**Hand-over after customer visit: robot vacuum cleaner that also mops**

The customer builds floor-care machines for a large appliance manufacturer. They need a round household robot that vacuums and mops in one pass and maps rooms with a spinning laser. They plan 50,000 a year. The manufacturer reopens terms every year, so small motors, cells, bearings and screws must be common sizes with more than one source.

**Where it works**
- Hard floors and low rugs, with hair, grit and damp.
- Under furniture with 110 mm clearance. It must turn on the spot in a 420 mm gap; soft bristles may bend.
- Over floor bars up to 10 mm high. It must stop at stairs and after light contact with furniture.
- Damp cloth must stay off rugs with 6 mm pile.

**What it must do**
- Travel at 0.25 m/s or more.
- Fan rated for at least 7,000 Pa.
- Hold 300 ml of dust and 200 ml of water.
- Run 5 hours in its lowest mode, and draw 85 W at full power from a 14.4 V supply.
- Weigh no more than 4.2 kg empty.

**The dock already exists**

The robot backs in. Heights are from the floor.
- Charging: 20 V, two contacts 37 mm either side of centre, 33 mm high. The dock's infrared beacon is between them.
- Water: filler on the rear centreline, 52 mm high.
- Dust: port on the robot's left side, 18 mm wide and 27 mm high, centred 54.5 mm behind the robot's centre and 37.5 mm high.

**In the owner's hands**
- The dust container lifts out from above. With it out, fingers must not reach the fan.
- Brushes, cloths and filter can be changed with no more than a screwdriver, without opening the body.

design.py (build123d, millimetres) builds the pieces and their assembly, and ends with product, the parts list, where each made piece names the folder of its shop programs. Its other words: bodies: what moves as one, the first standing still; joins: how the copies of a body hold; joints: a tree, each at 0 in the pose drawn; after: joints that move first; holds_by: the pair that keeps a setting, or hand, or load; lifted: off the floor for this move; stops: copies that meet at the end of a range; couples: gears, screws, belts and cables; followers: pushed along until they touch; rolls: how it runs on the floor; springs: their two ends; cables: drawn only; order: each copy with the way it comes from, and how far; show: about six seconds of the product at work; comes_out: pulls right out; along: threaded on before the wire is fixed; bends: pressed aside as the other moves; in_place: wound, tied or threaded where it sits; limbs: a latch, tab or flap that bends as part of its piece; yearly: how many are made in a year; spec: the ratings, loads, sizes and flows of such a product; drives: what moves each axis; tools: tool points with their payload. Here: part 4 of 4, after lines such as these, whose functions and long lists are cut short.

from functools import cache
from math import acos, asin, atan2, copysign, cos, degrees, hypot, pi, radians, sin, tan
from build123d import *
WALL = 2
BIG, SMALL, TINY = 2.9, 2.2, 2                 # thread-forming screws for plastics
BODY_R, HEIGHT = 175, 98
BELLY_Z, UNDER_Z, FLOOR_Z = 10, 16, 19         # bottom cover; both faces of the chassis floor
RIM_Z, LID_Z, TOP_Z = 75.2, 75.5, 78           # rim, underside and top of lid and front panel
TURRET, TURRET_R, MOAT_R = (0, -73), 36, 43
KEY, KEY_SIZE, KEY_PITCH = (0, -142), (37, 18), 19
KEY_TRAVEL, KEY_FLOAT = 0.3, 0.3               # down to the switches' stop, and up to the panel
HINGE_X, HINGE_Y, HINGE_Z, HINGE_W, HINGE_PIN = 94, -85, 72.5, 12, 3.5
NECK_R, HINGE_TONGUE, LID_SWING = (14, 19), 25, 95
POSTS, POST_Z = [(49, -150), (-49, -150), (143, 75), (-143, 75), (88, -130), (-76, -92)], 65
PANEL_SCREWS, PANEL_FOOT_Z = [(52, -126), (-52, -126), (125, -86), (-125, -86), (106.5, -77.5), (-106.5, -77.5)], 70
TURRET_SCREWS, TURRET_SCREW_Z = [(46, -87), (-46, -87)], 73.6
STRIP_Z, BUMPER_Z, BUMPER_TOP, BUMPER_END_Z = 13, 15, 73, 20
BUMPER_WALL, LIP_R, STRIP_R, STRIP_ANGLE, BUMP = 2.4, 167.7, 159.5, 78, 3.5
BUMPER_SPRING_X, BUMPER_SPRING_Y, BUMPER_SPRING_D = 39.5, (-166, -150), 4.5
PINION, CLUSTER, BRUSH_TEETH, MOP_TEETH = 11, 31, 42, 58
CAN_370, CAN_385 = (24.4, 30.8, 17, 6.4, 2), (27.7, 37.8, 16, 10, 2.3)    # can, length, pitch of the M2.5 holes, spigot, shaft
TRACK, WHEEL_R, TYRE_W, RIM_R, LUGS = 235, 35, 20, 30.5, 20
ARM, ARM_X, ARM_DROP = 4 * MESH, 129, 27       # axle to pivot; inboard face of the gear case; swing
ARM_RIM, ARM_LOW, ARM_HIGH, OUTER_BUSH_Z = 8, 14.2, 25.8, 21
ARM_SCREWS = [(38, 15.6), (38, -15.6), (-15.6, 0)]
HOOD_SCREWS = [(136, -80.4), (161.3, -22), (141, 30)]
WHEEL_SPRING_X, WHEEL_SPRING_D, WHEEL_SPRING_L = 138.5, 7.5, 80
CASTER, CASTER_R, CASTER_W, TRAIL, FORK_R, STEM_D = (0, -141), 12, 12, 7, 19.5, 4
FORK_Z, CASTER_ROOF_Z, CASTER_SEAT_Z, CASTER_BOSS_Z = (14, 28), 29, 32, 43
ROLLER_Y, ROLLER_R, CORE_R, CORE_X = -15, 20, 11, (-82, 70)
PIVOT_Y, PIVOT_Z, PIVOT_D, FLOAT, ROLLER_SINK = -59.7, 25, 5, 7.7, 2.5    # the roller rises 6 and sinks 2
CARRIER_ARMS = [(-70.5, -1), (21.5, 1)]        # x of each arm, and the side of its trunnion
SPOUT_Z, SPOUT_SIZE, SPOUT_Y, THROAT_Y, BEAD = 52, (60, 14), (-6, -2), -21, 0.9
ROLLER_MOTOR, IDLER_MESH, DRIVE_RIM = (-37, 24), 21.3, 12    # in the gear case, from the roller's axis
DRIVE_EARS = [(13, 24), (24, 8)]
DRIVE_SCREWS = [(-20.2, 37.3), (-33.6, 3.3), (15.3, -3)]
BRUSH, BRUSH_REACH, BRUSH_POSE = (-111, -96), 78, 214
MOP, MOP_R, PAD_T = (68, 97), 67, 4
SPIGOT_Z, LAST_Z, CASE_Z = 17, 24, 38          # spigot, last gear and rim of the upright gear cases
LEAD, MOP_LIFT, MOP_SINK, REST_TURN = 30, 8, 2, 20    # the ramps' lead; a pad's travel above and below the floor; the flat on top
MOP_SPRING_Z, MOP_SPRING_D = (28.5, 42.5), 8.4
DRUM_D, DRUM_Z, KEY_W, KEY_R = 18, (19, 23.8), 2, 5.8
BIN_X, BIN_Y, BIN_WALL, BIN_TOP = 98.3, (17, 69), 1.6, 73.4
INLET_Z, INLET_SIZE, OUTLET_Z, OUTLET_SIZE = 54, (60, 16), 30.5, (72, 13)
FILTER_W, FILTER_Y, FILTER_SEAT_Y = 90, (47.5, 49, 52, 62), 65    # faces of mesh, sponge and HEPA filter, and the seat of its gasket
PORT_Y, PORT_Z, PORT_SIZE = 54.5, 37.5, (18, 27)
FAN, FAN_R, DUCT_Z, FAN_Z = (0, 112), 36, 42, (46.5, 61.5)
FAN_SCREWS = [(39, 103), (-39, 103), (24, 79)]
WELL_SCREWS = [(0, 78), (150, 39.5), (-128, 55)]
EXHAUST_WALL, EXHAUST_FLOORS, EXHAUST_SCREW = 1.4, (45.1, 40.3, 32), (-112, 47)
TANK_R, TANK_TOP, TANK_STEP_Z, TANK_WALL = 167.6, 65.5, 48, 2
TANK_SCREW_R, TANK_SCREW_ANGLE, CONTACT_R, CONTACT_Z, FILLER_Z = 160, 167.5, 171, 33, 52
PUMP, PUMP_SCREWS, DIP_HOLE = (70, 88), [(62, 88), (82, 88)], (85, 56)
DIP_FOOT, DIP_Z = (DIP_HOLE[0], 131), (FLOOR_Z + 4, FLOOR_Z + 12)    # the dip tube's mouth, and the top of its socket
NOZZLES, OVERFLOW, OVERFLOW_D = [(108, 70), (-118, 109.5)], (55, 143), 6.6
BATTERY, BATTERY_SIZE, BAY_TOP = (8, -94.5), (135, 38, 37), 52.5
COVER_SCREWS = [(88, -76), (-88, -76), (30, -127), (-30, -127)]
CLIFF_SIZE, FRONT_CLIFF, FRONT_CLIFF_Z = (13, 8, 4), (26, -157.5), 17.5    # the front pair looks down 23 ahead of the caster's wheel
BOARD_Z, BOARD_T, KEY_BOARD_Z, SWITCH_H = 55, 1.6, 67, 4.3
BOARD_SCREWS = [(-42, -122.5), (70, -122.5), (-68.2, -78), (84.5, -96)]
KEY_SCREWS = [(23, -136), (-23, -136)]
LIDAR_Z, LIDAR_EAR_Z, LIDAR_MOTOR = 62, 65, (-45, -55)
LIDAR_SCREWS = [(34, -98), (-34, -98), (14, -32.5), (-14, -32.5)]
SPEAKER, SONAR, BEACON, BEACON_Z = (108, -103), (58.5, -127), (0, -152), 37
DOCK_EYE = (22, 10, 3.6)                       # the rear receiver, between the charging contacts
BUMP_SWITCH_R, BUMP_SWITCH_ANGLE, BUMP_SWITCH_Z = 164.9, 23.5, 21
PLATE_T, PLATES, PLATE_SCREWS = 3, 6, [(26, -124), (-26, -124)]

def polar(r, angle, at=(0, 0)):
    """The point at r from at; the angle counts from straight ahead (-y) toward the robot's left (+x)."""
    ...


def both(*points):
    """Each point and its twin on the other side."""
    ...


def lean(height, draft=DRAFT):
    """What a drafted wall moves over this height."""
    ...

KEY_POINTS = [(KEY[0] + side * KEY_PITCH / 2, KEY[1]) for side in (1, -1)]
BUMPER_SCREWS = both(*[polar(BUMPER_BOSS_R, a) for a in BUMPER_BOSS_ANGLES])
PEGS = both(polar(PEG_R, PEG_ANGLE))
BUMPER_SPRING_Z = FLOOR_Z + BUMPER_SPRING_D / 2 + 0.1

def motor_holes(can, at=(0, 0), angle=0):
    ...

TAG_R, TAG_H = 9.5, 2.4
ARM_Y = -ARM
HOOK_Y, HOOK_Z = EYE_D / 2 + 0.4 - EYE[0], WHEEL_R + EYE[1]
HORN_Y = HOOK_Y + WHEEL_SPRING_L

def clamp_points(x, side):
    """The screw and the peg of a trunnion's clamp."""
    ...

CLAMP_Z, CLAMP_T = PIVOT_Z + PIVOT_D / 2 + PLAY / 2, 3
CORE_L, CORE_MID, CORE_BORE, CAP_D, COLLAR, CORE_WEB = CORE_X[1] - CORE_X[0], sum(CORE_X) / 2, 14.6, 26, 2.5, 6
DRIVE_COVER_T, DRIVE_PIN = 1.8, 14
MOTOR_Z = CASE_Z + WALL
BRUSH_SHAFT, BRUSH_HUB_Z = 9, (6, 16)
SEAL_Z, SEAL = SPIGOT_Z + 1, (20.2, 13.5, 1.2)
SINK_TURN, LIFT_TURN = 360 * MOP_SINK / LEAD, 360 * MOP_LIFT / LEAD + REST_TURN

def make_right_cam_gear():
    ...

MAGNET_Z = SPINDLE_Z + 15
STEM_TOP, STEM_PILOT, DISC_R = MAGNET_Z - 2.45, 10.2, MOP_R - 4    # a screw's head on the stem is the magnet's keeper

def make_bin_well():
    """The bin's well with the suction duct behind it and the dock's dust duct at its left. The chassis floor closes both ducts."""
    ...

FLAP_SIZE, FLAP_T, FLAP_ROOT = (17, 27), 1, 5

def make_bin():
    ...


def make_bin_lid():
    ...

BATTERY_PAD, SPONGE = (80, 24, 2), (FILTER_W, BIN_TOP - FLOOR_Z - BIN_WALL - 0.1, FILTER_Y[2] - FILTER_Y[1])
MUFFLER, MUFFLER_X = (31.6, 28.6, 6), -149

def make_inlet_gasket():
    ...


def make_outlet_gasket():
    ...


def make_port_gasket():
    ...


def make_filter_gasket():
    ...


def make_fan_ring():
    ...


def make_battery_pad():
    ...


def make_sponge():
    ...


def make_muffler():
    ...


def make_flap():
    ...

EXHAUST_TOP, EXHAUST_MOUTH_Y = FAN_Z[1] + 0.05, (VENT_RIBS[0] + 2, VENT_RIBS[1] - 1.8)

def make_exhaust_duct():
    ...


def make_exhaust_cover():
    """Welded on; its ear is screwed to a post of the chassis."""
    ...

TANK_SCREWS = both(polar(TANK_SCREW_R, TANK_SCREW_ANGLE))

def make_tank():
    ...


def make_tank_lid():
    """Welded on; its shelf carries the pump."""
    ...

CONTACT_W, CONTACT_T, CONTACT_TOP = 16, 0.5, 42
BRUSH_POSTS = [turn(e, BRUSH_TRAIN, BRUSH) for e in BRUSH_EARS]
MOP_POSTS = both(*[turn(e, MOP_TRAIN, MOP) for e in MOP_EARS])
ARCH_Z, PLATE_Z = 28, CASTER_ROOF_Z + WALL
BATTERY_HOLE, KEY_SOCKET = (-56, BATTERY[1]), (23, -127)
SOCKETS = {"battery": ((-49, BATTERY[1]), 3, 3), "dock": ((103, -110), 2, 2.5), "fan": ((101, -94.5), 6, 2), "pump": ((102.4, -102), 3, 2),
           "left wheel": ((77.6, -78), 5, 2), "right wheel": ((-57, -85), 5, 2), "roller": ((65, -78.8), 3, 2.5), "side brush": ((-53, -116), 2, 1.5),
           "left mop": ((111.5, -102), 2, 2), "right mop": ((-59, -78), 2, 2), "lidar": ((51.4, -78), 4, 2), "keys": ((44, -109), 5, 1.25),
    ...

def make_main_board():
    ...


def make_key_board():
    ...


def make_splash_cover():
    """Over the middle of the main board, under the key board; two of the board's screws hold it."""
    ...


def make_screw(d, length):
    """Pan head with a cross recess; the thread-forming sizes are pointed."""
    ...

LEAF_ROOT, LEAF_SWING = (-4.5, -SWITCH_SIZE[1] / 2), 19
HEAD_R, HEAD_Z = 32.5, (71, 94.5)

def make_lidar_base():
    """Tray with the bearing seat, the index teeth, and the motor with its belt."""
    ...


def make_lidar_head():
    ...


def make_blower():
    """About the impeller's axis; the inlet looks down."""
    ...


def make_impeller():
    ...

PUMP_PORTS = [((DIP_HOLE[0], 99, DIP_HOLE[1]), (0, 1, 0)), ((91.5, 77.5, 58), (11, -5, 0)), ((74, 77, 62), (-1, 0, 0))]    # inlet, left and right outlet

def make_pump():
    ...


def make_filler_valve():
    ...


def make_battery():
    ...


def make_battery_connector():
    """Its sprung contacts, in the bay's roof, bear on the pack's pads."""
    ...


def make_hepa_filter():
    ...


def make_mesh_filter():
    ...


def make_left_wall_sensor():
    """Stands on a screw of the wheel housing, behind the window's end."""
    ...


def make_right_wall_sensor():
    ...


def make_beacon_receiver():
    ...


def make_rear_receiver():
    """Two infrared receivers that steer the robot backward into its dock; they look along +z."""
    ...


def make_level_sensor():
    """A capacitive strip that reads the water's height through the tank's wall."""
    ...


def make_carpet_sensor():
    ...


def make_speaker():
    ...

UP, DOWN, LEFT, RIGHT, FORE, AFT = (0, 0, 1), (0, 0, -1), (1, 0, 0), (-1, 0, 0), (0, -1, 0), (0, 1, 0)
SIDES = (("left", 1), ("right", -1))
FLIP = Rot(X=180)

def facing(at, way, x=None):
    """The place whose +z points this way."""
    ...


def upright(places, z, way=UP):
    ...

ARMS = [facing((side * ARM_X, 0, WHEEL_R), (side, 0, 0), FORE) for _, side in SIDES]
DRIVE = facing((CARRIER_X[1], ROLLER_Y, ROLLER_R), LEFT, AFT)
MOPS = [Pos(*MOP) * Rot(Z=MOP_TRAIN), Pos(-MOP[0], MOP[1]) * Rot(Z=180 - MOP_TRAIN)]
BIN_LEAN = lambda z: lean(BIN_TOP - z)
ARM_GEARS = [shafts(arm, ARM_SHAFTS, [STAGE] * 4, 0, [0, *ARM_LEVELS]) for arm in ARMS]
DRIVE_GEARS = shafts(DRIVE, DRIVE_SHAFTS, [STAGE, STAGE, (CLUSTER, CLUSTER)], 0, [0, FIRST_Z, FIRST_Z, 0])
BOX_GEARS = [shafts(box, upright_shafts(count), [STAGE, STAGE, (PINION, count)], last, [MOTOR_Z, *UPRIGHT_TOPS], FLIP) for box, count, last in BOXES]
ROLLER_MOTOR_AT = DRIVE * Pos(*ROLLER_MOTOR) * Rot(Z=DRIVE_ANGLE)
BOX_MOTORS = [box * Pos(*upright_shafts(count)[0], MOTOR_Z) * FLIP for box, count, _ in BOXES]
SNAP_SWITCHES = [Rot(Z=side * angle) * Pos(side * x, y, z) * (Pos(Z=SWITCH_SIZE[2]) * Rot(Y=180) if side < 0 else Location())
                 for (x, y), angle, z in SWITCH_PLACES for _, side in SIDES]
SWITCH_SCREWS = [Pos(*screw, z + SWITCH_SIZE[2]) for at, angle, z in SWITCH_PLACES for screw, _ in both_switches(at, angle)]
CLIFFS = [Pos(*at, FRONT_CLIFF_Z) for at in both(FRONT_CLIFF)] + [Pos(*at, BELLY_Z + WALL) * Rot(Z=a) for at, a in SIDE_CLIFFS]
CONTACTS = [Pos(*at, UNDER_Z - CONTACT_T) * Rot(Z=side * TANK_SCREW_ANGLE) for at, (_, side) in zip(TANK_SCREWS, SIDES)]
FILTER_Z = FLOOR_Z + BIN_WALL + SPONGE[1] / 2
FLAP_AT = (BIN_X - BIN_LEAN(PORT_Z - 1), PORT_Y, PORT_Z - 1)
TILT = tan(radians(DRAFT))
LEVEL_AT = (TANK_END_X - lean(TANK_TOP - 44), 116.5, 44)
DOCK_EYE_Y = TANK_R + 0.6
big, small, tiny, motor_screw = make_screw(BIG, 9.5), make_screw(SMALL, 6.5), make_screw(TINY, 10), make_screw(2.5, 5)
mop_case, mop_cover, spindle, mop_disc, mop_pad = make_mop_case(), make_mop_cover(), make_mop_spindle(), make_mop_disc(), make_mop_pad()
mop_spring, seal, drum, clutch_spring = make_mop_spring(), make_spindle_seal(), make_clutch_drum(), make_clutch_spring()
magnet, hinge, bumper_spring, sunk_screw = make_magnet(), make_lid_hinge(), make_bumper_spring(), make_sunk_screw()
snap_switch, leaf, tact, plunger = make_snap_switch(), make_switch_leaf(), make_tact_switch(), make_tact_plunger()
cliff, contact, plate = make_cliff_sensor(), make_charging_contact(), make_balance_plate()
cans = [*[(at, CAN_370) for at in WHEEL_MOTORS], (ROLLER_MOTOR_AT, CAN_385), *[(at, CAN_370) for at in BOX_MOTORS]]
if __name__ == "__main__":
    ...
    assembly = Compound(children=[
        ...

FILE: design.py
        MOPS[1] * make_right_cam_gear(),  # Right cam gear-1
        *[at * spindle for at in MOPS],  # Mop spindle
        *[at * Pos(Z=MOP_SPRING_Z[0]) * mop_spring for at in MOPS],  # Mop spring
        *[at * Pos(Z=SEAL_Z) * seal for at in MOPS],  # Spindle seal
        *[at * drum for at in MOPS],  # Clutch drum
        *[at * Pos(Z=sum(DRUM_Z) / 2) * way * clutch_spring for at, way in zip(MOPS, (Location(), FLIP))],  # Clutch spring
        *[at * Pos(Z=MAGNET_Z) * magnet for at in MOPS],  # Mop magnet
        *[at * mop_disc for at in MOPS],  # Mop disc
        *[at * mop_pad for at in MOPS],  # Mop pad
        Location() * make_bin_well(),  # Bin well-1
        Location() * make_bin(),  # Bin-1
        Location() * make_bin_lid(),  # Bin lid-1
        facing((0, BIN_Y[0] + BIN_LEAN(INLET_Z), INLET_Z), (0, -1, -TILT), LEFT) * make_inlet_gasket(),  # Inlet gasket-1
        facing((0, BIN_Y[1] - BIN_LEAN(OUTLET_Z), OUTLET_Z), (0, 1, -TILT), LEFT) * make_outlet_gasket(),  # Outlet gasket-1
        facing(FLAP_AT, (1, 0, -TILT), AFT) * make_flap(),  # Flap-1
        facing(FLAP_AT, (1, 0, -TILT), AFT) * make_port_gasket(),  # Port gasket-1
        facing((0, FILTER_Y[1], FILTER_Z), FORE, LEFT) * make_mesh_filter(),  # Mesh filter-1
        facing((0, FILTER_Y[2], FILTER_Z), FORE, LEFT) * make_sponge(),  # Sponge-1
        facing((0, FILTER_Y[3], FILTER_Z), FORE, LEFT) * make_hepa_filter(),  # HEPA filter-1
        facing((0, FILTER_Y[3], FILTER_Z), AFT, LEFT) * make_filter_gasket(),  # Filter gasket-1
        Pos(*FAN, DUCT_Z) * make_fan_ring(),  # Fan ring-1
        Pos(*FAN) * make_blower(),  # Blower-1
        Pos(*FAN) * make_impeller(),  # Blower impeller-1
        Location() * make_exhaust_duct(),  # Exhaust duct-1
        Location() * make_exhaust_cover(),  # Exhaust cover-1
        facing((MUFFLER_X, sum(EXHAUST_MOUTH_Y) / 2, (EXHAUST_FLOORS[2] + EXHAUST_WALL + EXHAUST_TOP) / 2), RIGHT, AFT) * make_muffler(),  # Muffler-1
        Location() * make_tank(),  # Tank-1
        Location() * make_tank_lid(),  # Tank lid-1
        Location() * make_pump(),  # Pump-1
        facing(LEVEL_AT, (1, 0, -TILT), AFT) * make_level_sensor(),  # Level sensor-1
        facing((0, TANK_R - lean(TANK_TOP - FILLER_Z - 4.7), FILLER_Z), AFT) * make_filler_valve(),  # Filler valve-1
        Pos(*BATTERY, BELLY_Z + WALL) * make_battery(),  # Battery-1
        Pos(*BATTERY, BAY_TOP - WALL - BATTERY_PAD[2]) * make_battery_pad(),  # Battery pad-1
        Pos(*BATTERY_HOLE) * make_battery_connector(),  # Battery connector-1
        *[Pos(Z=PLATE_Z + k * PLATE_T) * plate for k in range(PLATES)],  # Balance plate
        Pos(Z=BOARD_Z) * make_main_board(),  # Main board-1
        Pos(Z=BOARD_Z + BOARD_T) * make_splash_cover(),  # Splash cover-1
        Pos(Z=KEY_BOARD_Z) * make_key_board(),  # Key board-1
        *[at * tact for at in upright(KEY_POINTS, KEY_BOARD_Z + BOARD_T)],  # Key switch
        *[at * plunger for at in upright(KEY_POINTS, KEY_BOARD_Z + BOARD_T)],  # Key switch plunger
        Pos(*TURRET) * make_lidar_base(),  # Lidar-1
        Pos(*TURRET) * make_lidar_head(),  # Lidar head-1
        *[at * snap_switch for at in SNAP_SWITCHES],  # Snap switch
        *[at * leaf for at in SNAP_SWITCHES],  # Snap switch leaf
        *[at * cliff for at in CLIFFS],  # Cliff sensor
        Pos(*HOOD_SCREWS[1], WHEEL_R + WALL) * make_left_wall_sensor(),  # Left wall sensor-1
        Pos(*both(HOOD_SCREWS[1])[1], WHEEL_R + WALL) * make_right_wall_sensor(),  # Right wall sensor-1
        Pos(*BEACON, BEACON_Z) * make_beacon_receiver(),  # Beacon receiver-1
        facing((0, DOCK_EYE_Y, CONTACT_Z), AFT, LEFT) * make_rear_receiver(),  # Rear receiver-1
        Pos(*SONAR) * make_carpet_sensor(),  # Carpet sensor-1
        Pos(*SPEAKER, FLOOR_Z) * make_speaker(),  # Speaker-1
        *[at * contact for at in CONTACTS],  # Charging contact
        *[at * Pos(*hole, WALL) * motor_screw for at, can in cans for hole in motor_holes(can)],  # Motor screw
        *[arm * Pos(*at, ARM_RIM + 1.8) * small for arm in ARMS for at in ARM_SCREWS],  # Arm screw
        *[Pos(*at, WHEEL_R + WALL + 1.5 * (k in (2, 3))) * big for k, at in enumerate(both(*HOOD_SCREWS))],  # Housing screw
        *[at * tiny for at in SWITCH_SCREWS],  # Switch screw
        *[DRIVE * Pos(*at, WALL) * small for at in DRIVE_EARS],  # Carrier screw
        *[DRIVE * Pos(*at, DRIVE_RIM + DRIVE_COVER_T) * small for at in DRIVE_SCREWS],  # Gear cover screw
        *[Pos(*clamp_points(*arm)[0], CLAMP_Z + CLAMP_T) * big for arm in CARRIER_ARMS],  # Clamp screw
        *[at * make_screw(BIG, 13) for at in upright(BRUSH_POSTS + MOP_POSTS, MOTOR_Z)],  # Gear case screw
        facing((*BRUSH, BRUSH_HUB_Z[0] + 2.6), DOWN) * big,  # Brush screw-1
        *[at * Pos(Z=STEM_TOP) * big for at in MOPS],  # Keeper screw
        *[at * big for at in upright(WELL_SCREWS, UNDER_Z, DOWN)],  # Well screw
        *[at * big for at in upright(FAN_SCREWS, FAN_Z[0] + WALL)],  # Blower screw
        Pos(*EXHAUST_SCREW, EXHAUST_TOP + EXHAUST_WALL) * big,  # Exhaust screw-1
        *[at * motor_screw for at in upright(PUMP_SCREWS, TANK_TOP + WALL)],  # Pump screw
        *[at * big for at in upright(TANK_SCREWS, UNDER_Z - CONTACT_T, DOWN)],  # Tank screw
        Pos(*BEACON, BEACON_Z + 1.5) * small,  # Beacon screw-1
        *[Pos(*at, BOARD_Z + BOARD_T + 1.2 * (k < 2)) * big for k, at in enumerate(BOARD_SCREWS)],  # Board screw
        *[at * small for at in upright(TURRET_SCREWS, TURRET_SCREW_Z)],  # Turret screw
        *[at * big for at in upright(LIDAR_SCREWS, LIDAR_EAR_Z - WALL, DOWN)],  # Lidar screw
        *[at * small for at in upright(KEY_SCREWS, KEY_BOARD_Z, DOWN)],  # Key board screw
        *[at * small for at in upright(PANEL_SCREWS, PANEL_FOOT_Z - WALL, DOWN)],  # Panel screw
        *[at * big for at in upright(POSTS, POST_Z - WALL, DOWN)],  # Shell screw
        *[at * sunk_screw for at in upright(BUMPER_SCREWS, STRIP_Z, DOWN)],  # Strip screw
        *[at * make_screw(BIG, 25) for at in upright(PLATE_SCREWS, PLATE_Z + PLATES * PLATE_T)],  # Plate screw
        *[at * big for at in upright(COVER_SCREWS, UNDER_Z - WALL, DOWN)],  # Cover screw
    ])


# ---------------------------------------------------------------- the product
def copies(name, *numbers):
    return [f"{name}-{k}" for k in numbers]


def every(name, count):
    return copies(name, *range(1, count + 1))


def one(*names):
    return [f"{name}-1" for name in names]


def made(material, finish, *names, **more):
    return {name: {"folder": name.lower().replace(" ", "_"), "material": material, "finish": finish, **more} for name in names}


def unit(bought, finish, material, parts, **more):
    """A bought unit: its parts with their grams."""
    return {name: {"bought": bought, "finish": finish, "material": material, "grams": grams, **more} for name, grams in parts.items()}


def standard(bought, *names):
    return {name: {"bought": bought} for name in names}


def tapped(places, z, deep):
    return [{"male": False, "d": 2.5, "pitch": 0.45, "from": [*at, z], "to": [*at, z - deep]} for at in places]


def motor_unit(bought, can, name, grams):
    return {**unit(bought, "zinc steel", "steel", {name: grams[0]}, threads=tapped(motor_holes(can), 0, 3.5)), **unit(bought, "copper", "steel", {name + " rotor": grams[1]})}


def put(names, way=UP, travel=40):
    return {"put": [names] if isinstance(names, str) else names, "from": list(way), "travel": travel}


def group(name, first, *steps):
    return {"group": name, "steps": [{"put": [first]}, *steps]}


def point(place):
    return [round(v, 3) for v in place.position]


def hinge_joint(name, on, at, axis, **more):
    return {"name": name, "type": "hinge", "on": on, "moves": name, "at": list(at), "axis": list(axis), **more}


# Each gear train: its driven joint, the body that carries it, the way its shafts point, the places of its gears,
# its motor's name and number with its pinion, and from the motor outward each gear's copy, teeth, and pin.
CLUSTER_OF = lambda k, pin: (f"Cluster gear-{k}", CLUSTER, pin)
TRAINS = [
    ("left wheel", "left arm", LEFT, ARM_GEARS[0], ("Wheel motor", 1, "Pinion-1"),
     [CLUSTER_OF(1, "Short pin-1"), CLUSTER_OF(2, "Long pin-1"), ("Long cluster gear-1", CLUSTER, "Long pin-2"), ("Axle gear-1", CLUSTER, None)]),
    ("right wheel", "right arm", LEFT, ARM_GEARS[1], ("Wheel motor", 2, "Pinion-2"),
     [CLUSTER_OF(3, "Short pin-2"), CLUSTER_OF(4, "Long pin-3"), ("Long cluster gear-2", CLUSTER, "Long pin-4"), ("Axle gear-2", CLUSTER, None)]),
    ("roller", "roller float", LEFT, DRIVE_GEARS, ("Roller motor", 1, "Roller pinion-1"),
     [CLUSTER_OF(5, "Short pin-3"), ("Idler gear-1", CLUSTER, "Short pin-4"), ("Socket gear-1", CLUSTER, None)]),
    ("side brush", "chassis", UP, BOX_GEARS[0], ("Motor", 1, "Pinion-3"), [CLUSTER_OF(6, "Short pin-5"), CLUSTER_OF(7, "Long pin-5"), ("Brush gear-1", BRUSH_TEETH, None)]),
    ("left mop", "chassis", UP, BOX_GEARS[1], ("Motor", 2, "Pinion-4"), [CLUSTER_OF(8, "Short pin-6"), CLUSTER_OF(9, "Long pin-6"), ("Left cam gear-1", MOP_TEETH, None)]),
    ("right mop", "chassis", UP, BOX_GEARS[2], ("Motor", 3, "Pinion-5"), [CLUSTER_OF(10, "Short pin-7"), CLUSTER_OF(11, "Long pin-7"), ("Right cam gear-1", MOP_TEETH, None)]),
]
GEAR_CASES = ["Left wheel arm-1", "Right wheel arm-1", "Roller gear case-1", "Brush case-1", "Mop case-1", "Mop case-2"]
gear_bodies, gear_joints, gear_couples, gear_joins, motor_parts = {}, [], [], [], {}
for (joint, carrier, axis, places, (motor_name, n, first), gears), case in zip(TRAINS, GEAR_CASES):
    motor_parts[joint] = [f"{motor_name}-{n}", f"{motor_name} rotor-{n}"]
    names = [f"{joint} motor", *(f"{joint} gear {j}" for j in range(1, len(gears))), joint]
    wheels = [first, *(copy for copy, _, _ in gears)]
    gear_joins += [[wheels[0], motor_parts[joint][1], "press"], *([pin, case, "press"] for _, _, pin in gears if pin)]
    for j, (_, count, _) in enumerate(gears):
        gear_bodies[names[j]] = [wheels[j]] + motor_parts[joint][1:] * (j == 0)
        gear_joints.append(hinge_joint(names[j], carrier, point(places[j]), axis))
        driving = CLUSTER if wheels[j].startswith("Idler") else PINION
        gear_couples.append({"follows": names[j], "drive": names[j + 1], "ratio": -count / driving, "between": [wheels[j], wheels[j + 1]]})


def pins_of(train):
    return [pin for _, _, pin in TRAINS[train][5] if pin]


def motor_screws(train):
    return copies("Motor screw", 2 * train + 1, 2 * train + 2)


def arm_parts(k):
    return [GEAR_CASES[k], f"Arm cover-{k + 1}", f"Wheel motor-{k + 1}", *copies("Bush", 2 * k + 1, 2 * k + 2), *pins_of(k), *motor_screws(k),
            *copies("Arm screw", 3 * k + 1, 3 * k + 2, 3 * k + 3)]


def arm_steps(k):
    name, out, inward, n = SIDES[k][0], (LEFT, RIGHT)[k], (RIGHT, LEFT)[k], k + 1
    first, second, third, last = (copy for copy, _, _ in TRAINS[k][5])
    return [group(f"{name} arm cover", f"Arm cover-{n}", put(f"Bush-{2 * n}", inward, 20)),
            group(f"{name} wheel", f"Wheel-{n}", {"put": [f"Tyre-{n}"], "in_place": "poured"}),    # the tyre is injected round the wheel
            group(f"{name} arm", GEAR_CASES[k], put([f"Bush-{2 * n - 1}", *pins_of(k)], out), put(motor_parts[f"{name} wheel"], inward), put(motor_screws(k), out),
                  put(f"Pinion-{n}", out), put(first, out), put(second, out), put(f"Axle-{n}", out), put(third, out), put(last, out), put(f"@{name} arm cover", out),
                  put(copies("Arm screw", 3 * n - 2, 3 * n - 1, 3 * n), out), put(f"@{name} wheel", inward)),
            put(f"@{name} arm", UP, 100)]


def box_steps(k, cover, screws, *inner):
    """One arm holds the cover down while the other drives its screws."""
    joint, (first, second, _) = TRAINS[k][0], [copy for copy, _, _ in TRAINS[k][5]]
    return [put(GEAR_CASES[k], UP, 60), put(pins_of(k)), *inner, put(second), put(first),
            group(f"{joint} motor", cover, put(motor_parts[joint]), put(motor_screws(k), DOWN), put(TRAINS[k][4][2], DOWN)), put(f"@{joint} motor"),
            put(copies("Gear case screw", *screws))]


def mop_steps(n):
    clutch = group(f"clutch {n}", f"Clutch drum-{n}", put(f"Clutch spring-{n}", UP, 10))
    spindle = group(f"spindle {n}", f"Mop spindle-{n}", put(f"Mop magnet-{n}", DOWN))
    return box_steps(n + 3, f"Mop cover-{n}", (n + 3, n + 5, n + 7), put(f"Spindle seal-{n}"), clutch, put(f"@clutch {n}"), put(TRAINS[n + 3][5][-1][0]),
                     spindle, put(f"@spindle {n}"), put(f"Mop spring-{n}"))


MOP_AXES = [[side * MOP[0], MOP[1], LAST_Z] for _, side in SIDES]
TRIPS = {"left drop switch": "Left wheel arm-1", "right drop switch": "Right wheel arm-1", "left bump switch": "Bumper-1", "right bump switch": "Bumper-1"}
FLAP_HINGE = FLAP_SIZE[1] / 2 - FLAP_ROOT

RED, BLACK, GREY, HOSE = ["red rubber"], ["black rubber"], ["grey rubber"], ["clear"]    # a grey cable is a sheathed one with several signal cores
PAIR = RED + BLACK
BEND = 3.4    # radius of a cable's bends, in diameters


def lead(d, finishes, *corners, onto="chassis"):
    """Straight runs and round bends of one cable, or of its cores side by side. The far end may lie on a moving body.."""
    points = [Vector(c) for c in corners]
    ways = [(b - a).normalized() for a, b in zip(points, points[1:])]
    path = [(points[0], ways[0])]
    for corner, before, after in zip(points[1:], ways, ways[1:]):
        half = radians(before.get_angle(after)) / 2
        run, middle = BEND * d * tan(half), corner + (after - before).normalized() * BEND * d * (1 / cos(half) - 1)
        path += [(corner - before * run, before), *[(middle, (before + after).normalized())] * (half > 0.4), (corner + after * run, after)]
    path.append((points[-1], ways[-1]))
    path = [p for p, following in zip(path, path[1:]) if (p[0] - following[0]).length > 1] + path[-1:]
    free = path if onto == "chassis" else path[:-3] + path[-1:]
    count, across, runs = len(finishes), Vector(1, 0.1, 0), []
    core = round(d * {1: 1, 2: 0.5, 3: 0.46}[count], 1)
    for k, (at, way) in enumerate(free, 1):
        across = (across - way * across.dot(way)).normalized()
        places = [at + across.rotate(Axis((0, 0, 0), way), 360 * n / count) * (d - core) / 2 for n in range(count)]
        runs.append([[onto if k == len(free) else "chassis", [round(v, 2) for v in place], [round(v, 3) for v in way]] for place in places])
    return [{"d": core, "finish": finish, "through": list(through)} for finish, through in zip(finishes, zip(*runs))]


def pin_at(socket, pin=None):
    """The place of a socket's pin, counted from 1, or of its middle."""
    (x, y), pins, pitch = SOCKETS[socket]
    return x + (pin - (pins + 1) / 2) * pitch if pin else x, y


def plug_lead(socket, d, finishes, rise, *corners, pin=None, **more):
    """It rises from its plug on the main board."""
    at = pin_at(socket, pin)
    return lead(d, finishes, (*at, BOARD_Z + 6), (*at, rise), *corners, **more)


def motor_leads(socket, d, motor, can, rise, *corners, last=None, **more):
    """A red and a black lead run side by side, and part to the motor's two tags; last is the way back from a tag to the last corner."""
    leads = []
    for finish, pin, side in ((RED, 1, -1), (BLACK, 2, 1)):
        tag = (motor * Pos(side * TAG_R, 0, -can[1] - TAG_H / 3)).position
        way = [Vector(c) + Vector(side, side, 0) * d / 2 for c in corners]
        leads += plug_lead(socket, d, finish, rise, *way, *([tag + last] if last else []), tag, pin=pin, **more)
    return leads


def battery_lead(d, finish, aside):
    (x, y), z = BATTERY_HOLE, BOARD_Z + 4
    return lead(d, finish, (x + 8, y + aside, z), (x, y + aside, z), (x, y + aside, BAY_TOP - 0.5))


INLET_PORT, LEFT_PORT, RIGHT_PORT = (at for at, _ in PUMP_PORTS)
TAG_Z = MOTOR_Z + CAN_370[1] + TAG_H / 3
BUMP_TAGS, CLIFF_TAGS = both(polar(BUMP_SWITCH_R - 6.5, BUMP_SWITCH_ANGLE)), both((FRONT_CLIFF[0] + 3.5, FRONT_CLIFF[1]))
CABLES = sum([
    battery_lead(2, RED, -3), battery_lead(1.2, GREY, 0), battery_lead(2, BLACK, 3),
    plug_lead("left wheel", 2.4, PAIR + GREY, 68.5, (90, -58, 70.5), (95.6, -66.3, 46), (95.6, -66.3, 37), onto="left arm"),
    plug_lead("right wheel", 2.4, PAIR + GREY, 70.5, (-91, -59, 69), (-95.6, -66.3, 46), (-95.6, -66.3, 37), onto="right arm"),
    motor_leads("roller", 1.3, ROLLER_MOTOR_AT, CAN_385, 68, (50, -60, 66), (40, -51, 60.5), (25, -51, 57), last=(-12, 0, 0), onto="roller float"),
    motor_leads("side brush", 1, BOX_MOTORS[0], CAN_370, TAG_Z),
    motor_leads("left mop", 1, BOX_MOTORS[1], CAN_370, 69.5, (146, -75, 62), (146, 30, 63), (124, 62, TAG_Z)),
    motor_leads("right mop", 1, BOX_MOTORS[2], CAN_370, 68, (-112, -102, 67), (-147, -72, 65), (-147, 30, 65), (-124, 62, TAG_Z)),
    plug_lead("fan", 3, PAIR + GREY, 68.5, (113, -85, 69), (146, -69, 66.5), (147, 30, 69), (103, 74, 70), (80, 100, 70), (15, 110, 69.8)),
    plug_lead("pump", 2, BLACK + RED, 72.5, (118, -93, 63), (143, -74, 66), (149, -50, 65), (149, 32, 66), (108, 74, 67), (40, 79, 69), (40, 89.5, 55), (47, 89.5, 55), pin=1.5),
    plug_lead("lidar", 2.4, PAIR + GREY, 69.5, (41.5, -70, 69.5), (36, -69.5, 57), (-28, -66, 48), (-28, -48, 48), (16, -48, 48), (16, -48, LIDAR_Z)),
    plug_lead("keys", 2, PAIR + GREY, 69, (30, -116, 64.6), (-40, -116, 64.6), (-40, -141, 64.6), (41, -141, 64.6), (41, -127, 70.5), (27.5, -127, 70.5)),
    plug_lead("dock", 1.4, RED, 66, (122, -104, 67), (150.5, -73, 67), (152, 40, 65), (150, 81, 69), (77, 152, 70), (36, 166, 63), (37, 166.6, 40), pin=1),
    plug_lead("dock", 1.4, BLACK, 66, (122, -106, 66), (152.5, -72, 67), (154, 38, 67), (104, 86, 70), (51, 125, 70), (-94, 133, 70), (-63, 157, 70),
              (-44, 163, 59), (-37, 166.6, 40), pin=2),
    *[plug_lead(f"{name} bump", 1.6, PAIR, 67, (*at, 67), (*at, BUMP_SWITCH_Z + 3)) for (name, _), at in zip(SIDES, BUMP_TAGS)],
    plug_lead("beacon", 1.6, GREY, 67, (0, -161, 67), (0, -161, 49)),

    plug_lead("left drop", 1.6, PAIR, 66.5, (83, -50, 69), (116, -34, 63), (126, -38.9, 60)),
    plug_lead("right drop", 1.6, PAIR, 66, (-72, -48, 70), (-116, -34, 63), (-126, -38.9, 60)),
    plug_lead("left wall", 1.6, GREY, 68, (124, -100, 61), (152, -58, 60), (160, -37, 58), (160, -37, 51)),
    plug_lead("right wall", 1.6, GREY, 67.5, (-124, -100, 61), (-152, -58, 60), (-160, -37, 58), (-160, -37, 51)),
    plug_lead("left side cliff", 1.8, GREY, 67.5, (106, -87, 65), (96, -76, 30), (98, -72, 14), (115.3, -70.5, 14)),
    plug_lead("right side cliff", 1.8, GREY, 68, (-72, -81, 65), (-99, -72, 14), (-115.3, -70.5, 14)),
    *[plug_lead(f"{name} front cliff", 1.8, GREY, 67.5, (*at, 67.5), (*at, FRONT_CLIFF_Z + CLIFF_SIZE[2])) for (name, _), at in zip(SIDES, CLIFF_TAGS)],
    plug_lead("carpet", 1.6, GREY, 70, (57, -143, 68), (57, -143, 42), (*SONAR, 30), (*SONAR, FLOOR_Z + 2)),
    plug_lead("level", 1.6, GREY, 67, (121, -104, 63), (147, -69, 59.5), (152, -50, 62), (155, 40, 61), (150, 83, 58), (128, 113, 58), (LEVEL_AT[0] + 1.7, LEVEL_AT[1], 58)),
    plug_lead("rear beacon", 1.6, GREY, 70, (120, -106, 65), (148, -69, 63.5), (155, -45, 63), (157, 40, 63), *[(*polar(170.3, a), 60) for a in (117, 133, 149, 165)],
              (9, 170, 52), (9, 170, CONTACT_Z + DOCK_EYE[1] / 2)),
    plug_lead("speaker", 1.6, PAIR, 69.5, (114, -118, 65), (108, -113, 26.5), (108, -113, 23.5)),
    # water: from the tank's floor through the pump to a nozzle over each mop
    lead(4, HOSE, INLET_PORT, (*DIP_FOOT, DIP_HOLE[1]), (*DIP_FOOT, DIP_Z[0])),
    lead(4, HOSE, LEFT_PORT, (*NOZZLES[0], LEFT_PORT[2]), (*NOZZLES[0], FLOOR_Z + 1)),
    lead(4, HOSE, RIGHT_PORT, (58.5, 77, 62), (-20, 80, 70), (*NOZZLES[1], 70), (*NOZZLES[1], FLOOR_Z + 1)),
], [])

product = {
    "name": "Lidar robot vacuum and mop",
    "yearly": 50000,
    "pieces": {
        **made("ABS", "white plastic", "Top shell", "Turret", "Key island", "Bumper", "Bumper strip"),
        **made("PC-ABS", "white plastic", "Front panel", "Lid", "Lid hinge"),
        **made("PC", "#0c0a0a plastic", "Bumper window"),
        **made("PC-ABS", "#2b2c2f plastic", "Chassis", "Bottom cover"),
        **made("ABS", "#3d3f43 plastic", "Left wheel housing", "Right wheel housing", "Roller carrier", "Roller guard", "Pivot clamp", "Brush hub"),
        **made("ABS", "light grey plastic", "Wheel", "Mop disc", "Drive cap", "Idle cap", "Bearing block", "Tank lid", "Bin well", "Exhaust duct", "Exhaust cover"),
        **made("ABS", "#e8622a plastic", "Roller core"),
        **made("ABS", "clear", "Bin", "Bin lid", "Tank"),
        **made("PP", "clear", "Splash cover"),
        **made("PA6-GF30", "dark grey plastic", "Left wheel arm", "Right wheel arm", "Arm cover", "Roller gear case", "Roller gear cover", "Brush case", "Brush cover",
               "Mop case", "Mop cover"),
        **made("PA6", "black plastic", "Caster fork", "Caster wheel"),
        **made("PA6", "#d9c9a0 plastic", "Pinion", "Roller pinion", "Mop spindle"),
        **made("acetal (POM)", "#f1eee4 plastic", "Cluster gear", "Long cluster gear", "Axle gear", "Idler gear", "Socket gear", "Brush gear", "Left cam gear", "Right cam gear",
               "Clutch drum"),
        **made("TPE", "dark grey rubber", "Tyre"),
        **made("TPE", "grey rubber", "Roller blade"),
        **made("rubber EPDM", "black rubber", "Bellows", "Guard lip", "Flap"),
        **made("foam", "dark grey foam", "Inlet gasket", "Outlet gasket", "Port gasket", "Filter gasket", "Fan ring", "Battery pad", "Sponge", "Muffler"),
        **made("felt", "grey felt", "Felt ring", "Spindle seal"),
        **made("fabric", "#3a4250 fabric", "Mop pad"),
        **made("cold-heading steel C10C", "zinc steel", "Axle", "Caster stem"),
        **made("steel DC01", "zinc steel", "Balance plate"),
        **made("sintered bronze", "bronze", "Bush"),
        **made("spring steel", "zinc steel", "Wheel spring", "Bumper spring", "Mop spring"),
        **made("stainless spring steel 301", "stainless steel", "Clutch spring"),
        **made("brass C260", "nickel", "Charging contact"),
        **made("FR4", "green", "Main board", "Key board"),
        **motor_unit("DC motor RK-370 12 V 3 W with Hall encoder", CAN_370, "Wheel motor", (38, 18)),
        **motor_unit("DC motor RK-370 12 V 6 W", CAN_370, "Motor", (35, 17)),
        **motor_unit("DC motor RS-385 14.4 V 15 W", CAN_385, "Roller motor", (50, 25)),
        **unit("brushless fan motor 14.4 V 55 W 8000 Pa with volute and driver", "black plastic", "PBT-GF30", {"Blower": 105, "Blower impeller": 35}),
        **unit("360 degree lidar unit 5 V 2 W with motor and belt", "black plastic", "PC-ABS", {"Lidar": 100, "Lidar head": 65}),
        **unit("twin-channel peristaltic pump 12 V 2 W with brass inserts", "light grey plastic", "acetal (POM)", {"Pump": 42}, threads=tapped(PUMP_SCREWS, TANK_TOP, 3.8)),
        **unit("refill check valve 7 mm with EPDM seat", "grey plastic", "ABS", {"Filler valve": 1}),
        **unit("lithium-ion battery pack 4S2P 18650 14.4 V 5200 mAh with protection, thermistor and contact pads", "#2a62b8 plastic", "PVC", {"Battery": 400}),
        **unit("three-pole spring battery connector 10 A", "black plastic", "PBT-GF30", {"Battery connector": 1.5}),
        **unit("countersunk thread-forming screw for plastics 2.2 x 8", "zinc steel", "steel", {"Strip screw": 0.2},
               threads=[{"male": True, "d": SMALL, "pitch": -1, "from": [0, 0, -1.2], "to": [0, 0, -8]}]),
        **unit("pleated HEPA H13 filter 90 x 53 x 10", "white plastic", "ABS", {"HEPA filter": 14}),
        **unit("nylon mesh prefilter 90 x 53", "grey plastic", "PA6", {"Mesh filter": 3}),
        **unit("nylon bristle strip 152 x 11.5", "black plastic", "PA6", {"Bristle strip": 3}),
        **unit("nylon bristle bundle 72 long", "black plastic", "PA6", {"Bristle tuft": 0.5}, flexible=True),
        **unit("subminiature lever microswitch 30 V 0.1 A", "black plastic", "PBT-GF30", {"Snap switch": 0.7}),
        **unit("subminiature lever microswitch 30 V 0.1 A", "stainless steel", "stainless spring steel 301", {"Snap switch leaf": 0.1}),
        **unit("tact switch 6 x 6 x 4.3 32 V 50 mA", "black plastic", "PA6", {"Key switch": 0.2, "Key switch plunger": 0.05}),
        **unit("infrared cliff sensor 3.3 V", "#1a1a1e plastic", "PC", {"Cliff sensor": 2}),
        **unit("time-of-flight wall sensor 3.3 V, left", "black plastic", "PC", {"Left wall sensor": 3}),
        **unit("time-of-flight wall sensor 3.3 V, right", "black plastic", "PC", {"Right wall sensor": 3}),
        **unit("infrared dock and obstacle sensor 3.3 V", "black plastic", "PC", {"Beacon receiver": 3}),
        **unit("twin infrared dock receiver 3.3 V", "#1a1a1e plastic", "PC", {"Rear receiver": 1.5}),
        **unit("capacitive level sensor 3.3 V", "green", "FR4", {"Level sensor": 1}),
        **unit("ultrasonic carpet sensor 5 V, 12 mm", "aluminium", "aluminium", {"Carpet sensor": 4}),
        **unit("speaker 28 mm 8 ohm 1 W", "black plastic", "steel", {"Speaker": 8}),
        **standard("BEARING 684", "Bearing inner ring", "Bearing outer ring"),
        **standard("MAGNET 6x3", "Lid magnet", "Mop magnet"),
        **standard("DIN6799 3.2", "Caster clip"),
        **standard("ISO2338 2x14", "Short pin"), **standard("ISO2338 2x18", "Long pin"), **standard("ISO2338 3x18", "Caster pin"),
        **standard("ISO7045 M2.5x5", "Motor screw", "Pump screw"),
        **standard("TAPPING 2.9x9.5", "Housing screw", "Clamp screw", "Keeper screw", "Brush screw", "Well screw", "Blower screw", "Tank screw", "Board screw",
                   "Lidar screw", "Shell screw", "Cover screw", "Exhaust screw"),
        **standard("TAPPING 2.2x6.5", "Arm screw", "Carrier screw", "Gear cover screw", "Beacon screw", "Turret screw", "Key board screw", "Panel screw"),
        **standard("TAPPING 2.9x13", "Gear case screw"), **standard("TAPPING 2.9x25", "Plate screw"), **standard("TAPPING 2x10", "Switch screw"),
    },
    "bodies": {
        "chassis": ["Chassis-1"],
        "lid": ["Lid-1", *every("Lid hinge", 2), *every("Lid magnet", 2)],
        "keys": ["Key island-1", *every("Key switch plunger", 2)],
        "bumper": [*one("Bumper", "Bumper window", "Bumper strip"), *every("Strip screw", 6)],
        "left arm": arm_parts(0), "right arm": arm_parts(1),
        **{f"{name} wheel": [f"{part}-{n}" for part in ("Axle", "Axle gear", "Wheel", "Tyre")] for n, (name, _) in enumerate(SIDES, 1)},
        "caster swivel": one("Caster fork", "Caster stem", "Caster clip", "Caster pin"),
        "caster wheel": one("Caster wheel"),
        "roller float": [*one("Roller carrier", "Roller guard", "Guard lip", "Bearing block", "Bearing outer ring", "Roller gear case", "Roller gear cover", "Roller motor"),
                         *pins_of(2), *motor_screws(2), *every("Carrier screw", 2), *every("Gear cover screw", 3)],
        "roller": [*one("Roller core", "Drive cap", "Idle cap", "Bearing inner ring", "Socket gear", "Roller blade"), *every("Bristle strip", 2), *every("Felt ring", 2)],
        "side brush": [*one("Brush gear", "Brush hub", "Brush screw"), *every("Bristle tuft", 3)],
        "left mop": one("Left cam gear"), "right mop": one("Right cam gear"),
        "left mop clutch": ["Clutch drum-1"], "right mop clutch": ["Clutch drum-2"],
        **{f"{name} mop lift": [f"{part}-{n}" for part in ("Mop spindle", "Mop magnet", "Mop disc", "Mop pad", "Keeper screw")] for n, (name, _) in enumerate(SIDES, 1)},
        "lidar": one("Lidar head"), "fan": one("Blower impeller"),
        "bin": one("Bin", "Bin lid", "Inlet gasket", "Outlet gasket", "Port gasket", "Flap", "Mesh filter", "Sponge", "HEPA filter", "Filter gasket"),
        **{name: [f"Snap switch leaf-{n}"] for n, name in enumerate(TRIPS, 1)},
        **gear_bodies,
    },
    "joins": [
        *gear_joins,
        *[[f"Lid hinge-{n}", "Lid-1", "weld"] for n in (1, 2)],
        *[[f"Lid magnet-{n}", "Lid-1" if n < 3 else "Top shell-1", "glue"] for n in (1, 2, 3, 4)],
        ["Bumper window-1", "Bumper-1", "glue"],
        *[pair for n in (1, 2) for pair in (
            [f"Bush-{2 * n - 1}", GEAR_CASES[n - 1], "press"], [f"Bush-{2 * n}", f"Arm cover-{n}", "press"],
            [f"Axle gear-{n}", f"Axle-{n}", "press"], [f"Wheel-{n}", f"Axle-{n}", "press"], [f"Tyre-{n}", f"Wheel-{n}", "overmould"],
            [f"Bristle strip-{n}", "Roller core-1", "glue"],
            [f"Mop magnet-{n}", f"Mop spindle-{n}", "glue"], [f"Keeper screw-{n}", f"Mop magnet-{n}", "magnet"],
            [f"Mop pad-{n}", f"Mop disc-{n}", "glue"],    # self-adhesive hook-and-loop tape
            [f"Key switch-{n}", "Key board-1", "solder"])],
        ["Caster stem-1", "Caster fork-1", "press"], ["Caster pin-1", "Caster fork-1", "press"], ["Caster clip-1", "Caster stem-1", "snap"],
        ["Roller blade-1", "Roller core-1", "overmould"],
        ["Idle cap-1", "Roller core-1", "glue"],
        ["Drive cap-1", "Roller core-1", "glue"], ["Felt ring-1", "Drive cap-1", "glue"], ["Felt ring-2", "Idle cap-1", "glue"],
        ["Bearing inner ring-1", "Idle cap-1", "press"], ["Bearing outer ring-1", "Bearing block-1", "press"],
        ["Roller guard-1", "Roller carrier-1", "snap"], ["Guard lip-1", "Roller guard-1", "glue"], ["Bellows-1", "Bin well-1", "glue"],
        *[[tuft, "Brush hub-1", "glue"] for tuft in every("Bristle tuft", 3)],
        ["Bin lid-1", "Bin-1", "snap"], *[[part, "Bin-1", "glue"] for part in one("Inlet gasket", "Outlet gasket", "Port gasket", "Flap")],
        ["Filter gasket-1", "HEPA filter-1", "glue"],
        ["Fan ring-1", "Bin well-1", "glue"], ["Exhaust duct-1", "Blower-1", "glue"], ["Exhaust cover-1", "Exhaust duct-1", "weld"], ["Muffler-1", "Exhaust duct-1", "glue"],
        ["Bin well-1", "Chassis-1", "glue"],    # only a bead of sealant under the two ducts, for three screws hold the well
        ["Tank lid-1", "Tank-1", "weld"], ["Filler valve-1", "Tank-1", "glue"], ["Level sensor-1", "Tank-1", "glue"],
        *[[part, "Chassis-1", "glue"] for part in one("Battery pad", "Battery connector", "Speaker", "Carpet sensor", "Rear receiver") + every("Cliff sensor", 4)],
    ],
    "joints": [
        hinge_joint("lid", "chassis", (0, HINGE_Y, HINGE_Z), LEFT, range=[0, LID_SWING], holds_by="hand"),    # two pairs of magnets keep it shut; open, it leans past centre
        {"name": "bin", "type": "slide", "on": "chassis", "moves": "bin", "at": [0, sum(BIN_Y) / 2, BIN_TOP], "axis": UP, "range": [0, 65], "comes_out": True,
         "after": {"lid": LID_SWING}, "holds_by": "hand"},
        # the island rests on both switches, whose domes return it, and rocks onto the one that is pressed
        {"name": "keys", "type": "slide", "on": "chassis", "moves": "keys", "at": [*KEY, TOP_Z], "axis": DOWN, "range": [-KEY_FLOAT, KEY_TRAVEL], "holds_by": "hand"},
        # a knock from the side moves it as far along the flanks of its slots, and trips that side's switch; only the straight way is listed
        {"name": "bumper", "type": "slide", "on": "chassis", "moves": "bumper", "at": [0, PEGS[0][1], UNDER_Z], "axis": AFT, "range": [0, BUMP]},
        *[joint for name, side in SIDES for joint in (
            hinge_joint(f"{name} arm", "chassis", (side * ARM_X, ARM_Y, WHEEL_R), RIGHT, range=[0, ARM_DROP], lifted=True, **({"after": {"side brush": 50}} if side < 0 else {})),
            hinge_joint(f"{name} wheel", f"{name} arm", (side * TRACK / 2, 0, WHEEL_R), LEFT))],
        hinge_joint("caster swivel", "chassis", (*CASTER, CASTER_SEAT_Z), UP),
        hinge_joint("caster wheel", "caster swivel", (CASTER[0], CASTER[1] + TRAIL, CASTER_R), LEFT),
        hinge_joint("roller float", "chassis", (0, PIVOT_Y, PIVOT_Z), LEFT, range=[-ROLLER_SINK, FLOAT], holds_by="load", lifted=True),    # it rides on the floor, and sinks only over a dip or in the air
        hinge_joint("roller", "roller float", (CORE_MID, ROLLER_Y, ROLLER_R), LEFT),
        hinge_joint("side brush", "chassis", (*BRUSH, LAST_Z), UP),
        # run backward, a mop's cam gear turns against its locked drum, and the ramps lift the spindle on the drum's keys;
        # this happens on the floor, and only the sink below it needs a dip or the robot lifted
        *[joint for (name, side), at in zip(SIDES, MOP_AXES) for joint in (
            hinge_joint(f"{name} mop", "chassis", at, UP),
            hinge_joint(f"{name} mop clutch", f"{name} mop", at, (0, 0, side), range=[-SINK_TURN, LIFT_TURN], lifted=True),
            {"name": f"{name} mop lift", "type": "slide", "on": f"{name} mop clutch", "moves": f"{name} mop lift", "at": at, "axis": UP,
             "range": [-MOP_SINK, MOP_LIFT], "lifted": True})],
        hinge_joint("lidar", "chassis", (*TURRET, HEAD_Z[0]), UP),
        hinge_joint("fan", "chassis", (*FAN, FAN_Z[1]), DOWN),
        *[hinge_joint(name, "chassis", point(at * Pos(*LEAF_ROOT)), way, range=[0, LEAF_SWING]) for name, at, way in zip(TRIPS, SNAP_SWITCHES, (UP, DOWN) * 2)],
        *gear_joints,
    ],
    "couples": gear_couples,
    "stops": [
        {"joint": "lid", "at": 0, "between": ["Lid-1", "Top shell-1"]}, {"joint": "lid", "at": LID_SWING, "between": ["Lid hinge-1", "Front panel-1"]},
        {"joint": "bin", "at": 0, "between": ["Bin-1", "Chassis-1"]},
        {"joint": "keys", "at": -KEY_FLOAT, "between": ["Key island-1", "Front panel-1"]}, {"joint": "keys", "at": KEY_TRAVEL, "between": ["Key switch plunger-1", "Key switch-1"]},
        {"joint": "bumper", "at": 0, "between": ["Bumper strip-1", "Chassis-1"]}, {"joint": "bumper", "at": BUMP, "between": ["Bumper-1", "Chassis-1"]},
        {"joint": "roller float", "at": -ROLLER_SINK, "between": ["Roller carrier-1", "Chassis-1"]}, {"joint": "roller float", "at": FLOAT, "between": ["Roller carrier-1", "Top shell-1"]},
        *[{"joint": f"{name} arm", "at": at, "between": one(f"{name.title()} wheel arm", f"{name.title()} wheel housing")} for name, _ in SIDES for at in (0, ARM_DROP)],
        *[{"joint": f"{name} mop clutch", "at": at, "between": [f"Mop spindle-{n}", f"{name.title()} cam gear-1"]} for n, (name, _) in enumerate(SIDES, 1) for at in (-SINK_TURN, LIFT_TURN)],
    ],
    "limbs": [{"name": "flap", "of": "Flap-1", "box": [[-10, -15, -1], [10, FLAP_HINGE, 2]], "at": [FLAP_AT[0] + FLAP_T, PORT_Y, FLAP_AT[2] + FLAP_HINGE],
               "axis": FORE, "range": [0, 60]}],
    "bends": [["Bellows-1", "Roller carrier-1"]],    # its neck is bonded to the spout, and goes with it
    "followers": [{"joint": name, "between": [f"Snap switch leaf-{n}", pusher], "toward": -1} for n, (name, pusher) in enumerate(TRIPS.items(), 1)]
    + [{"joint": f"{name} mop lift", "between": [f"Mop spindle-{n}", f"{name.title()} cam gear-1"], "toward": -1} for n, (name, _) in enumerate(SIDES, 1)],
    "springs": [spring for n, (name, side) in enumerate(SIDES, 1) for spring in (
        {"copy": f"Wheel spring-{n}", "from": [f"{name} arm", [side * WHEEL_SPRING_X, HOOK_Y, HOOK_Z]], "to": ["chassis", [side * WHEEL_SPRING_X, HORN_Y, HOOK_Z]]},
        {"copy": f"Bumper spring-{n}", "from": ["bumper", [side * BUMPER_SPRING_X, BUMPER_SPRING_Y[0], BUMPER_SPRING_Z]],
         "to": ["chassis", [side * BUMPER_SPRING_X, BUMPER_SPRING_Y[1], BUMPER_SPRING_Z]]},
        {"copy": f"Mop spring-{n}", "from": [f"{name} mop lift", [side * MOP[0], MOP[1], MOP_SPRING_Z[0]]], "to": ["chassis", [side * MOP[0], MOP[1], MOP_SPRING_Z[1]]]})],
    "rolls": {"along": FORE, "wheels": [["left wheel", "Tyre-1"], ["right wheel", "Tyre-2"], ["caster wheel", "Caster wheel-1"]]},
    "drives": [
        *[{"joint": f"{name} wheel", "by": motor_parts[f"{name} wheel"], "rated": 0.15, "peak": 0.6, "speed": 480} for name, _ in SIDES],
        {"joint": "roller", "by": motor_parts["roller"], "rated": 0.06, "peak": 0.25, "speed": 7200},
        {"joint": "side brush", "by": motor_parts["side brush"], "rated": 0.03, "peak": 0.2, "speed": 1020},
        *[{"joint": f"{name} mop", "by": motor_parts[f"{name} mop"], "rated": 0.15, "peak": 0.5, "speed": 1080} for name, _ in SIDES],
        {"joint": "lidar", "by": one("Lidar", "Lidar head"), "rated": 0.005, "peak": 0.01, "speed": 1980},
        {"joint": "fan", "by": one("Blower", "Blower impeller"), "rated": 0.012, "peak": 0.02, "speed": 204000},
    ],
    "tools": [{"on": "Bin-1", "at": [0, sum(BIN_Y) / 2, FLOOR_Z + 20], "payload_kg": 0.2}],
    # Rails: PACK, 14.4 V from the 4S2P pack through an 8 A fuse. A MAX1873 charges it from the dock's 20 V at the rear contacts with 1.1 A, up to 16.8 V;
    #        it needs no controller, which can only stop it when the pack's thermistor says so.
    #        VM, from PACK through a latching P-channel switch, 5.9 A with everything running. The power key or the dock turns it on, and the controller holds it or lets it go.
    #        5 V, 3 A, from VM by a TPS5430: lidar, carpet sensor, amplifier. 3.3 V, 1 A, from 5 V by an AMS1117: controller, radio, gyro, encoders, other sensors.
    # Each load has a keyed socket of its name on the main board, and a lead of its own:
    #   wheels and mops: a DRV8870 bridge each, limited to 1.5 A, which also brakes; a wheel's lead carries its Hall encoder, and a mop's shunt senses jams and the end of its lift
    #   roller (2.5 A peak) and side brush, each with a shunt that senses jams, pump, lidar motor: an AO3400 and a flywheel diode each
    #   fan: VM on doubled pins, 3.8 A, with speed and tachometer lines to its own driver; lidar head: serial input; speaker: PAM8302
    #   cliff sensors: four analogue inputs; wall sensors: I2C; front and rear dock receivers, level and carpet sensors, bump and drop switches, keys: digital inputs
    # There is no stop button: a key, a wheel's drop switch, a cliff or the watchdog turns all drivers off.
    "cables": CABLES,
    "order": [
        {"put": ["Chassis-1"]},
        group("caster", "Caster fork-1", put("Caster stem-1", DOWN), put("Caster wheel-1", DOWN), put("Caster pin-1", LEFT)), put("@caster", DOWN), put("Caster clip-1", RIGHT, 12),
        *arm_steps(0), *arm_steps(1),
        put(one("Left wheel housing", "Right wheel housing"), UP, 60), put(one("Left wall sensor", "Right wall sensor")), put(every("Housing screw", 6)), put(every("Wheel spring", 2)),
        *[put([f"Snap switch-{n}", f"Snap switch leaf-{n}"]) for n in (1, 2, 3, 4)], put(every("Switch screw", 4)),
        group("bearing", "Bearing block-1", put(one("Bearing inner ring", "Bearing outer ring"), RIGHT)),
        group("roller", "Roller core-1", {"put": ["Roller blade-1"], "in_place": "poured"}, put("Bristle strip-1"), put("Bristle strip-2", DOWN),
              put("Drive cap-1", LEFT), put("Felt ring-1", LEFT), put("Idle cap-1", RIGHT), put("Felt ring-2", RIGHT), put("@bearing", RIGHT)),
        group("roller drive", "Roller gear case-1", put(motor_parts["roller"], RIGHT, 50), put(motor_screws(2) + pins_of(2), LEFT), put("Roller pinion-1", LEFT), put("Cluster gear-5", LEFT),
              put("Idler gear-1", LEFT), put("Socket gear-1", LEFT), put("Roller gear cover-1", LEFT), put(every("Gear cover screw", 3), LEFT)),
        group("carrier", "Roller carrier-1", put("@roller", DOWN, 50), put("@roller drive", LEFT, 60), put(every("Carrier screw", 2), LEFT), put("Bellows-1", AFT)),
        put("@carrier", UP, 90), put(every("Pivot clamp", 2)), put(every("Clamp screw", 2)),
        *box_steps(3, "Brush cover-1", (1, 2, 3), put("Brush gear-1")), *mop_steps(1), *mop_steps(2),
        put("Bin well-1", UP, 70), put(every("Well screw", 3), DOWN), put("Fan ring-1"),
        group("exhaust", "Exhaust duct-1", put("Muffler-1"), put("Exhaust cover-1")),
        {"group": "blower", "steps": [{"put": one("Blower", "Blower impeller")}, put("@exhaust", RIGHT)]}, put("@blower"), put([*every("Blower screw", 3), "Exhaust screw-1"]),
        group("tank", "Tank-1", put("Filler valve-1", AFT), put("Level sensor-1", LEFT), put("Tank lid-1"), put("Pump-1", DOWN), put(every("Pump screw", 2))),
        put("Rear receiver-1", UP, 60), put("@tank", UP, 70),
        put(every("Charging contact", 2), DOWN), put(every("Tank screw", 2), DOWN),
        put(one("Speaker", "Carpet sensor", "Beacon receiver") + copies("Cliff sensor", 1, 2), UP, 60), put("Beacon screw-1"),
        put(one("Battery pad", "Battery connector") + copies("Cliff sensor", 3, 4), DOWN, 60),    # their leads go up through the floor, and are plugged in with the rest
        *[put(plate) for plate in every("Balance plate", PLATES)], put(every("Plate screw", 2)),
        put("Main board-1"), put("Splash cover-1"), put(every("Board screw", 4)),
        group("filter", "HEPA filter-1", put("Filter gasket-1", AFT)),
        group("bin", "Bin-1", put("@filter", UP, 60), put("Sponge-1", UP, 60), put("Mesh filter-1", UP, 60), put("Bin lid-1"),
              put("Inlet gasket-1", FORE), put("Outlet gasket-1", AFT), put(one("Flap", "Port gasket"), LEFT)), put("@bin", UP, 70),
        group("key board", "Key board-1", *[put([f"Key switch-{n}", f"Key switch plunger-{n}"]) for n in (1, 2)]),
        group("lid", "Lid-1", put(every("Lid hinge", 2) + every("Lid magnet", 2), DOWN)),
        group("top", "Top shell-1", put("Turret-1", DOWN), put(every("Turret screw", 2) + copies("Lid magnet", 3, 4)), put(one("Lidar", "Lidar head"), DOWN, 50),
              put("@key board", DOWN), put(every("Lidar screw", 4) + every("Key board screw", 2), DOWN), put("@lid"), put("Key island-1"), put("Front panel-1"),
              put(every("Panel screw", 6), DOWN)),
        put("@top", UP, 70), put(every("Shell screw", 6), DOWN, 70),    # the looped leads of keys and lidar are plugged in with the top held 120 up
        put(every("Bumper spring", 2), FORE), group("bumper", "Bumper-1", put("Bumper window-1", FORE, 180)), put("@bumper", FORE, 200),
        put("Bumper strip-1", DOWN), put(every("Strip screw", 6), DOWN),
        put("Battery-1", DOWN, 60), put("Bottom cover-1", DOWN), put(every("Cover screw", 4), DOWN),
        group("guard", "Roller guard-1", put("Guard lip-1", DOWN)), put("@guard", DOWN),
        group("side brush", "Brush hub-1", put(every("Bristle tuft", 3), DOWN)), put("@side brush", DOWN), put("Brush screw-1", DOWN),
        *[step for n in (1, 2) for step in (group(f"mop {n}", f"Mop disc-{n}", put(f"Keeper screw-{n}"), put(f"Mop pad-{n}", DOWN)), put(f"@mop {n}", DOWN))],
    ],
    "show": [
        {"move": {"roll": 300, "lidar": 1080, "fan": 3600, "roller": 2160, "side brush": 720, "left mop": 720, "right mop": -720}, "seconds": 2.5, "steady": True},
        {"move": {"bumper": BUMP, "roll": 304}, "seconds": 0.3},
        {"move": {"bumper": 0, "roll": 200, "lidar": 1440, "left mop": 720 - LIFT_TURN, "right mop": LIFT_TURN - 720, "left mop clutch": LIFT_TURN, "right mop clutch": LIFT_TURN,
                  "roller float": FLOAT}, "seconds": 1.2},
        {"move": {"lid": LID_SWING, "roller float": 0}, "seconds": 1},
        {"move": {"bin": 60}, "seconds": 0.7},
        {"move": {"bin": 0}, "seconds": 0.6},
        {"move": {"lid": 0, "left mop": 720, "right mop": -720, "left mop clutch": 0, "right mop clutch": 0}, "seconds": 0.8},
    ],
    "spec": {"size": [2 * BODY_R, 2 * BODY_R, HEIGHT], "grams": 3700, "volts": 14.4, "watts": 85, "run_hours": 5,    # watts at full power, hours in the lowest mode
             # from the roller to the filters, and from the filters through the fan to the muffler
             "flows": [{"of": "air", "in": [0, THROAT_Y + 8, SPOUT_Z], "out": [0, FILTER_Y[0] - 5, INLET_Z], "bore": 6},
                       {"of": "air", "in": [0, FILTER_Y[-1] + 2.5, OUTLET_Z], "out": [MUFFLER_X + 6, sum(EXHAUST_MOUTH_Y) / 2, FAN_Z[0]], "bore": 3}]},
}
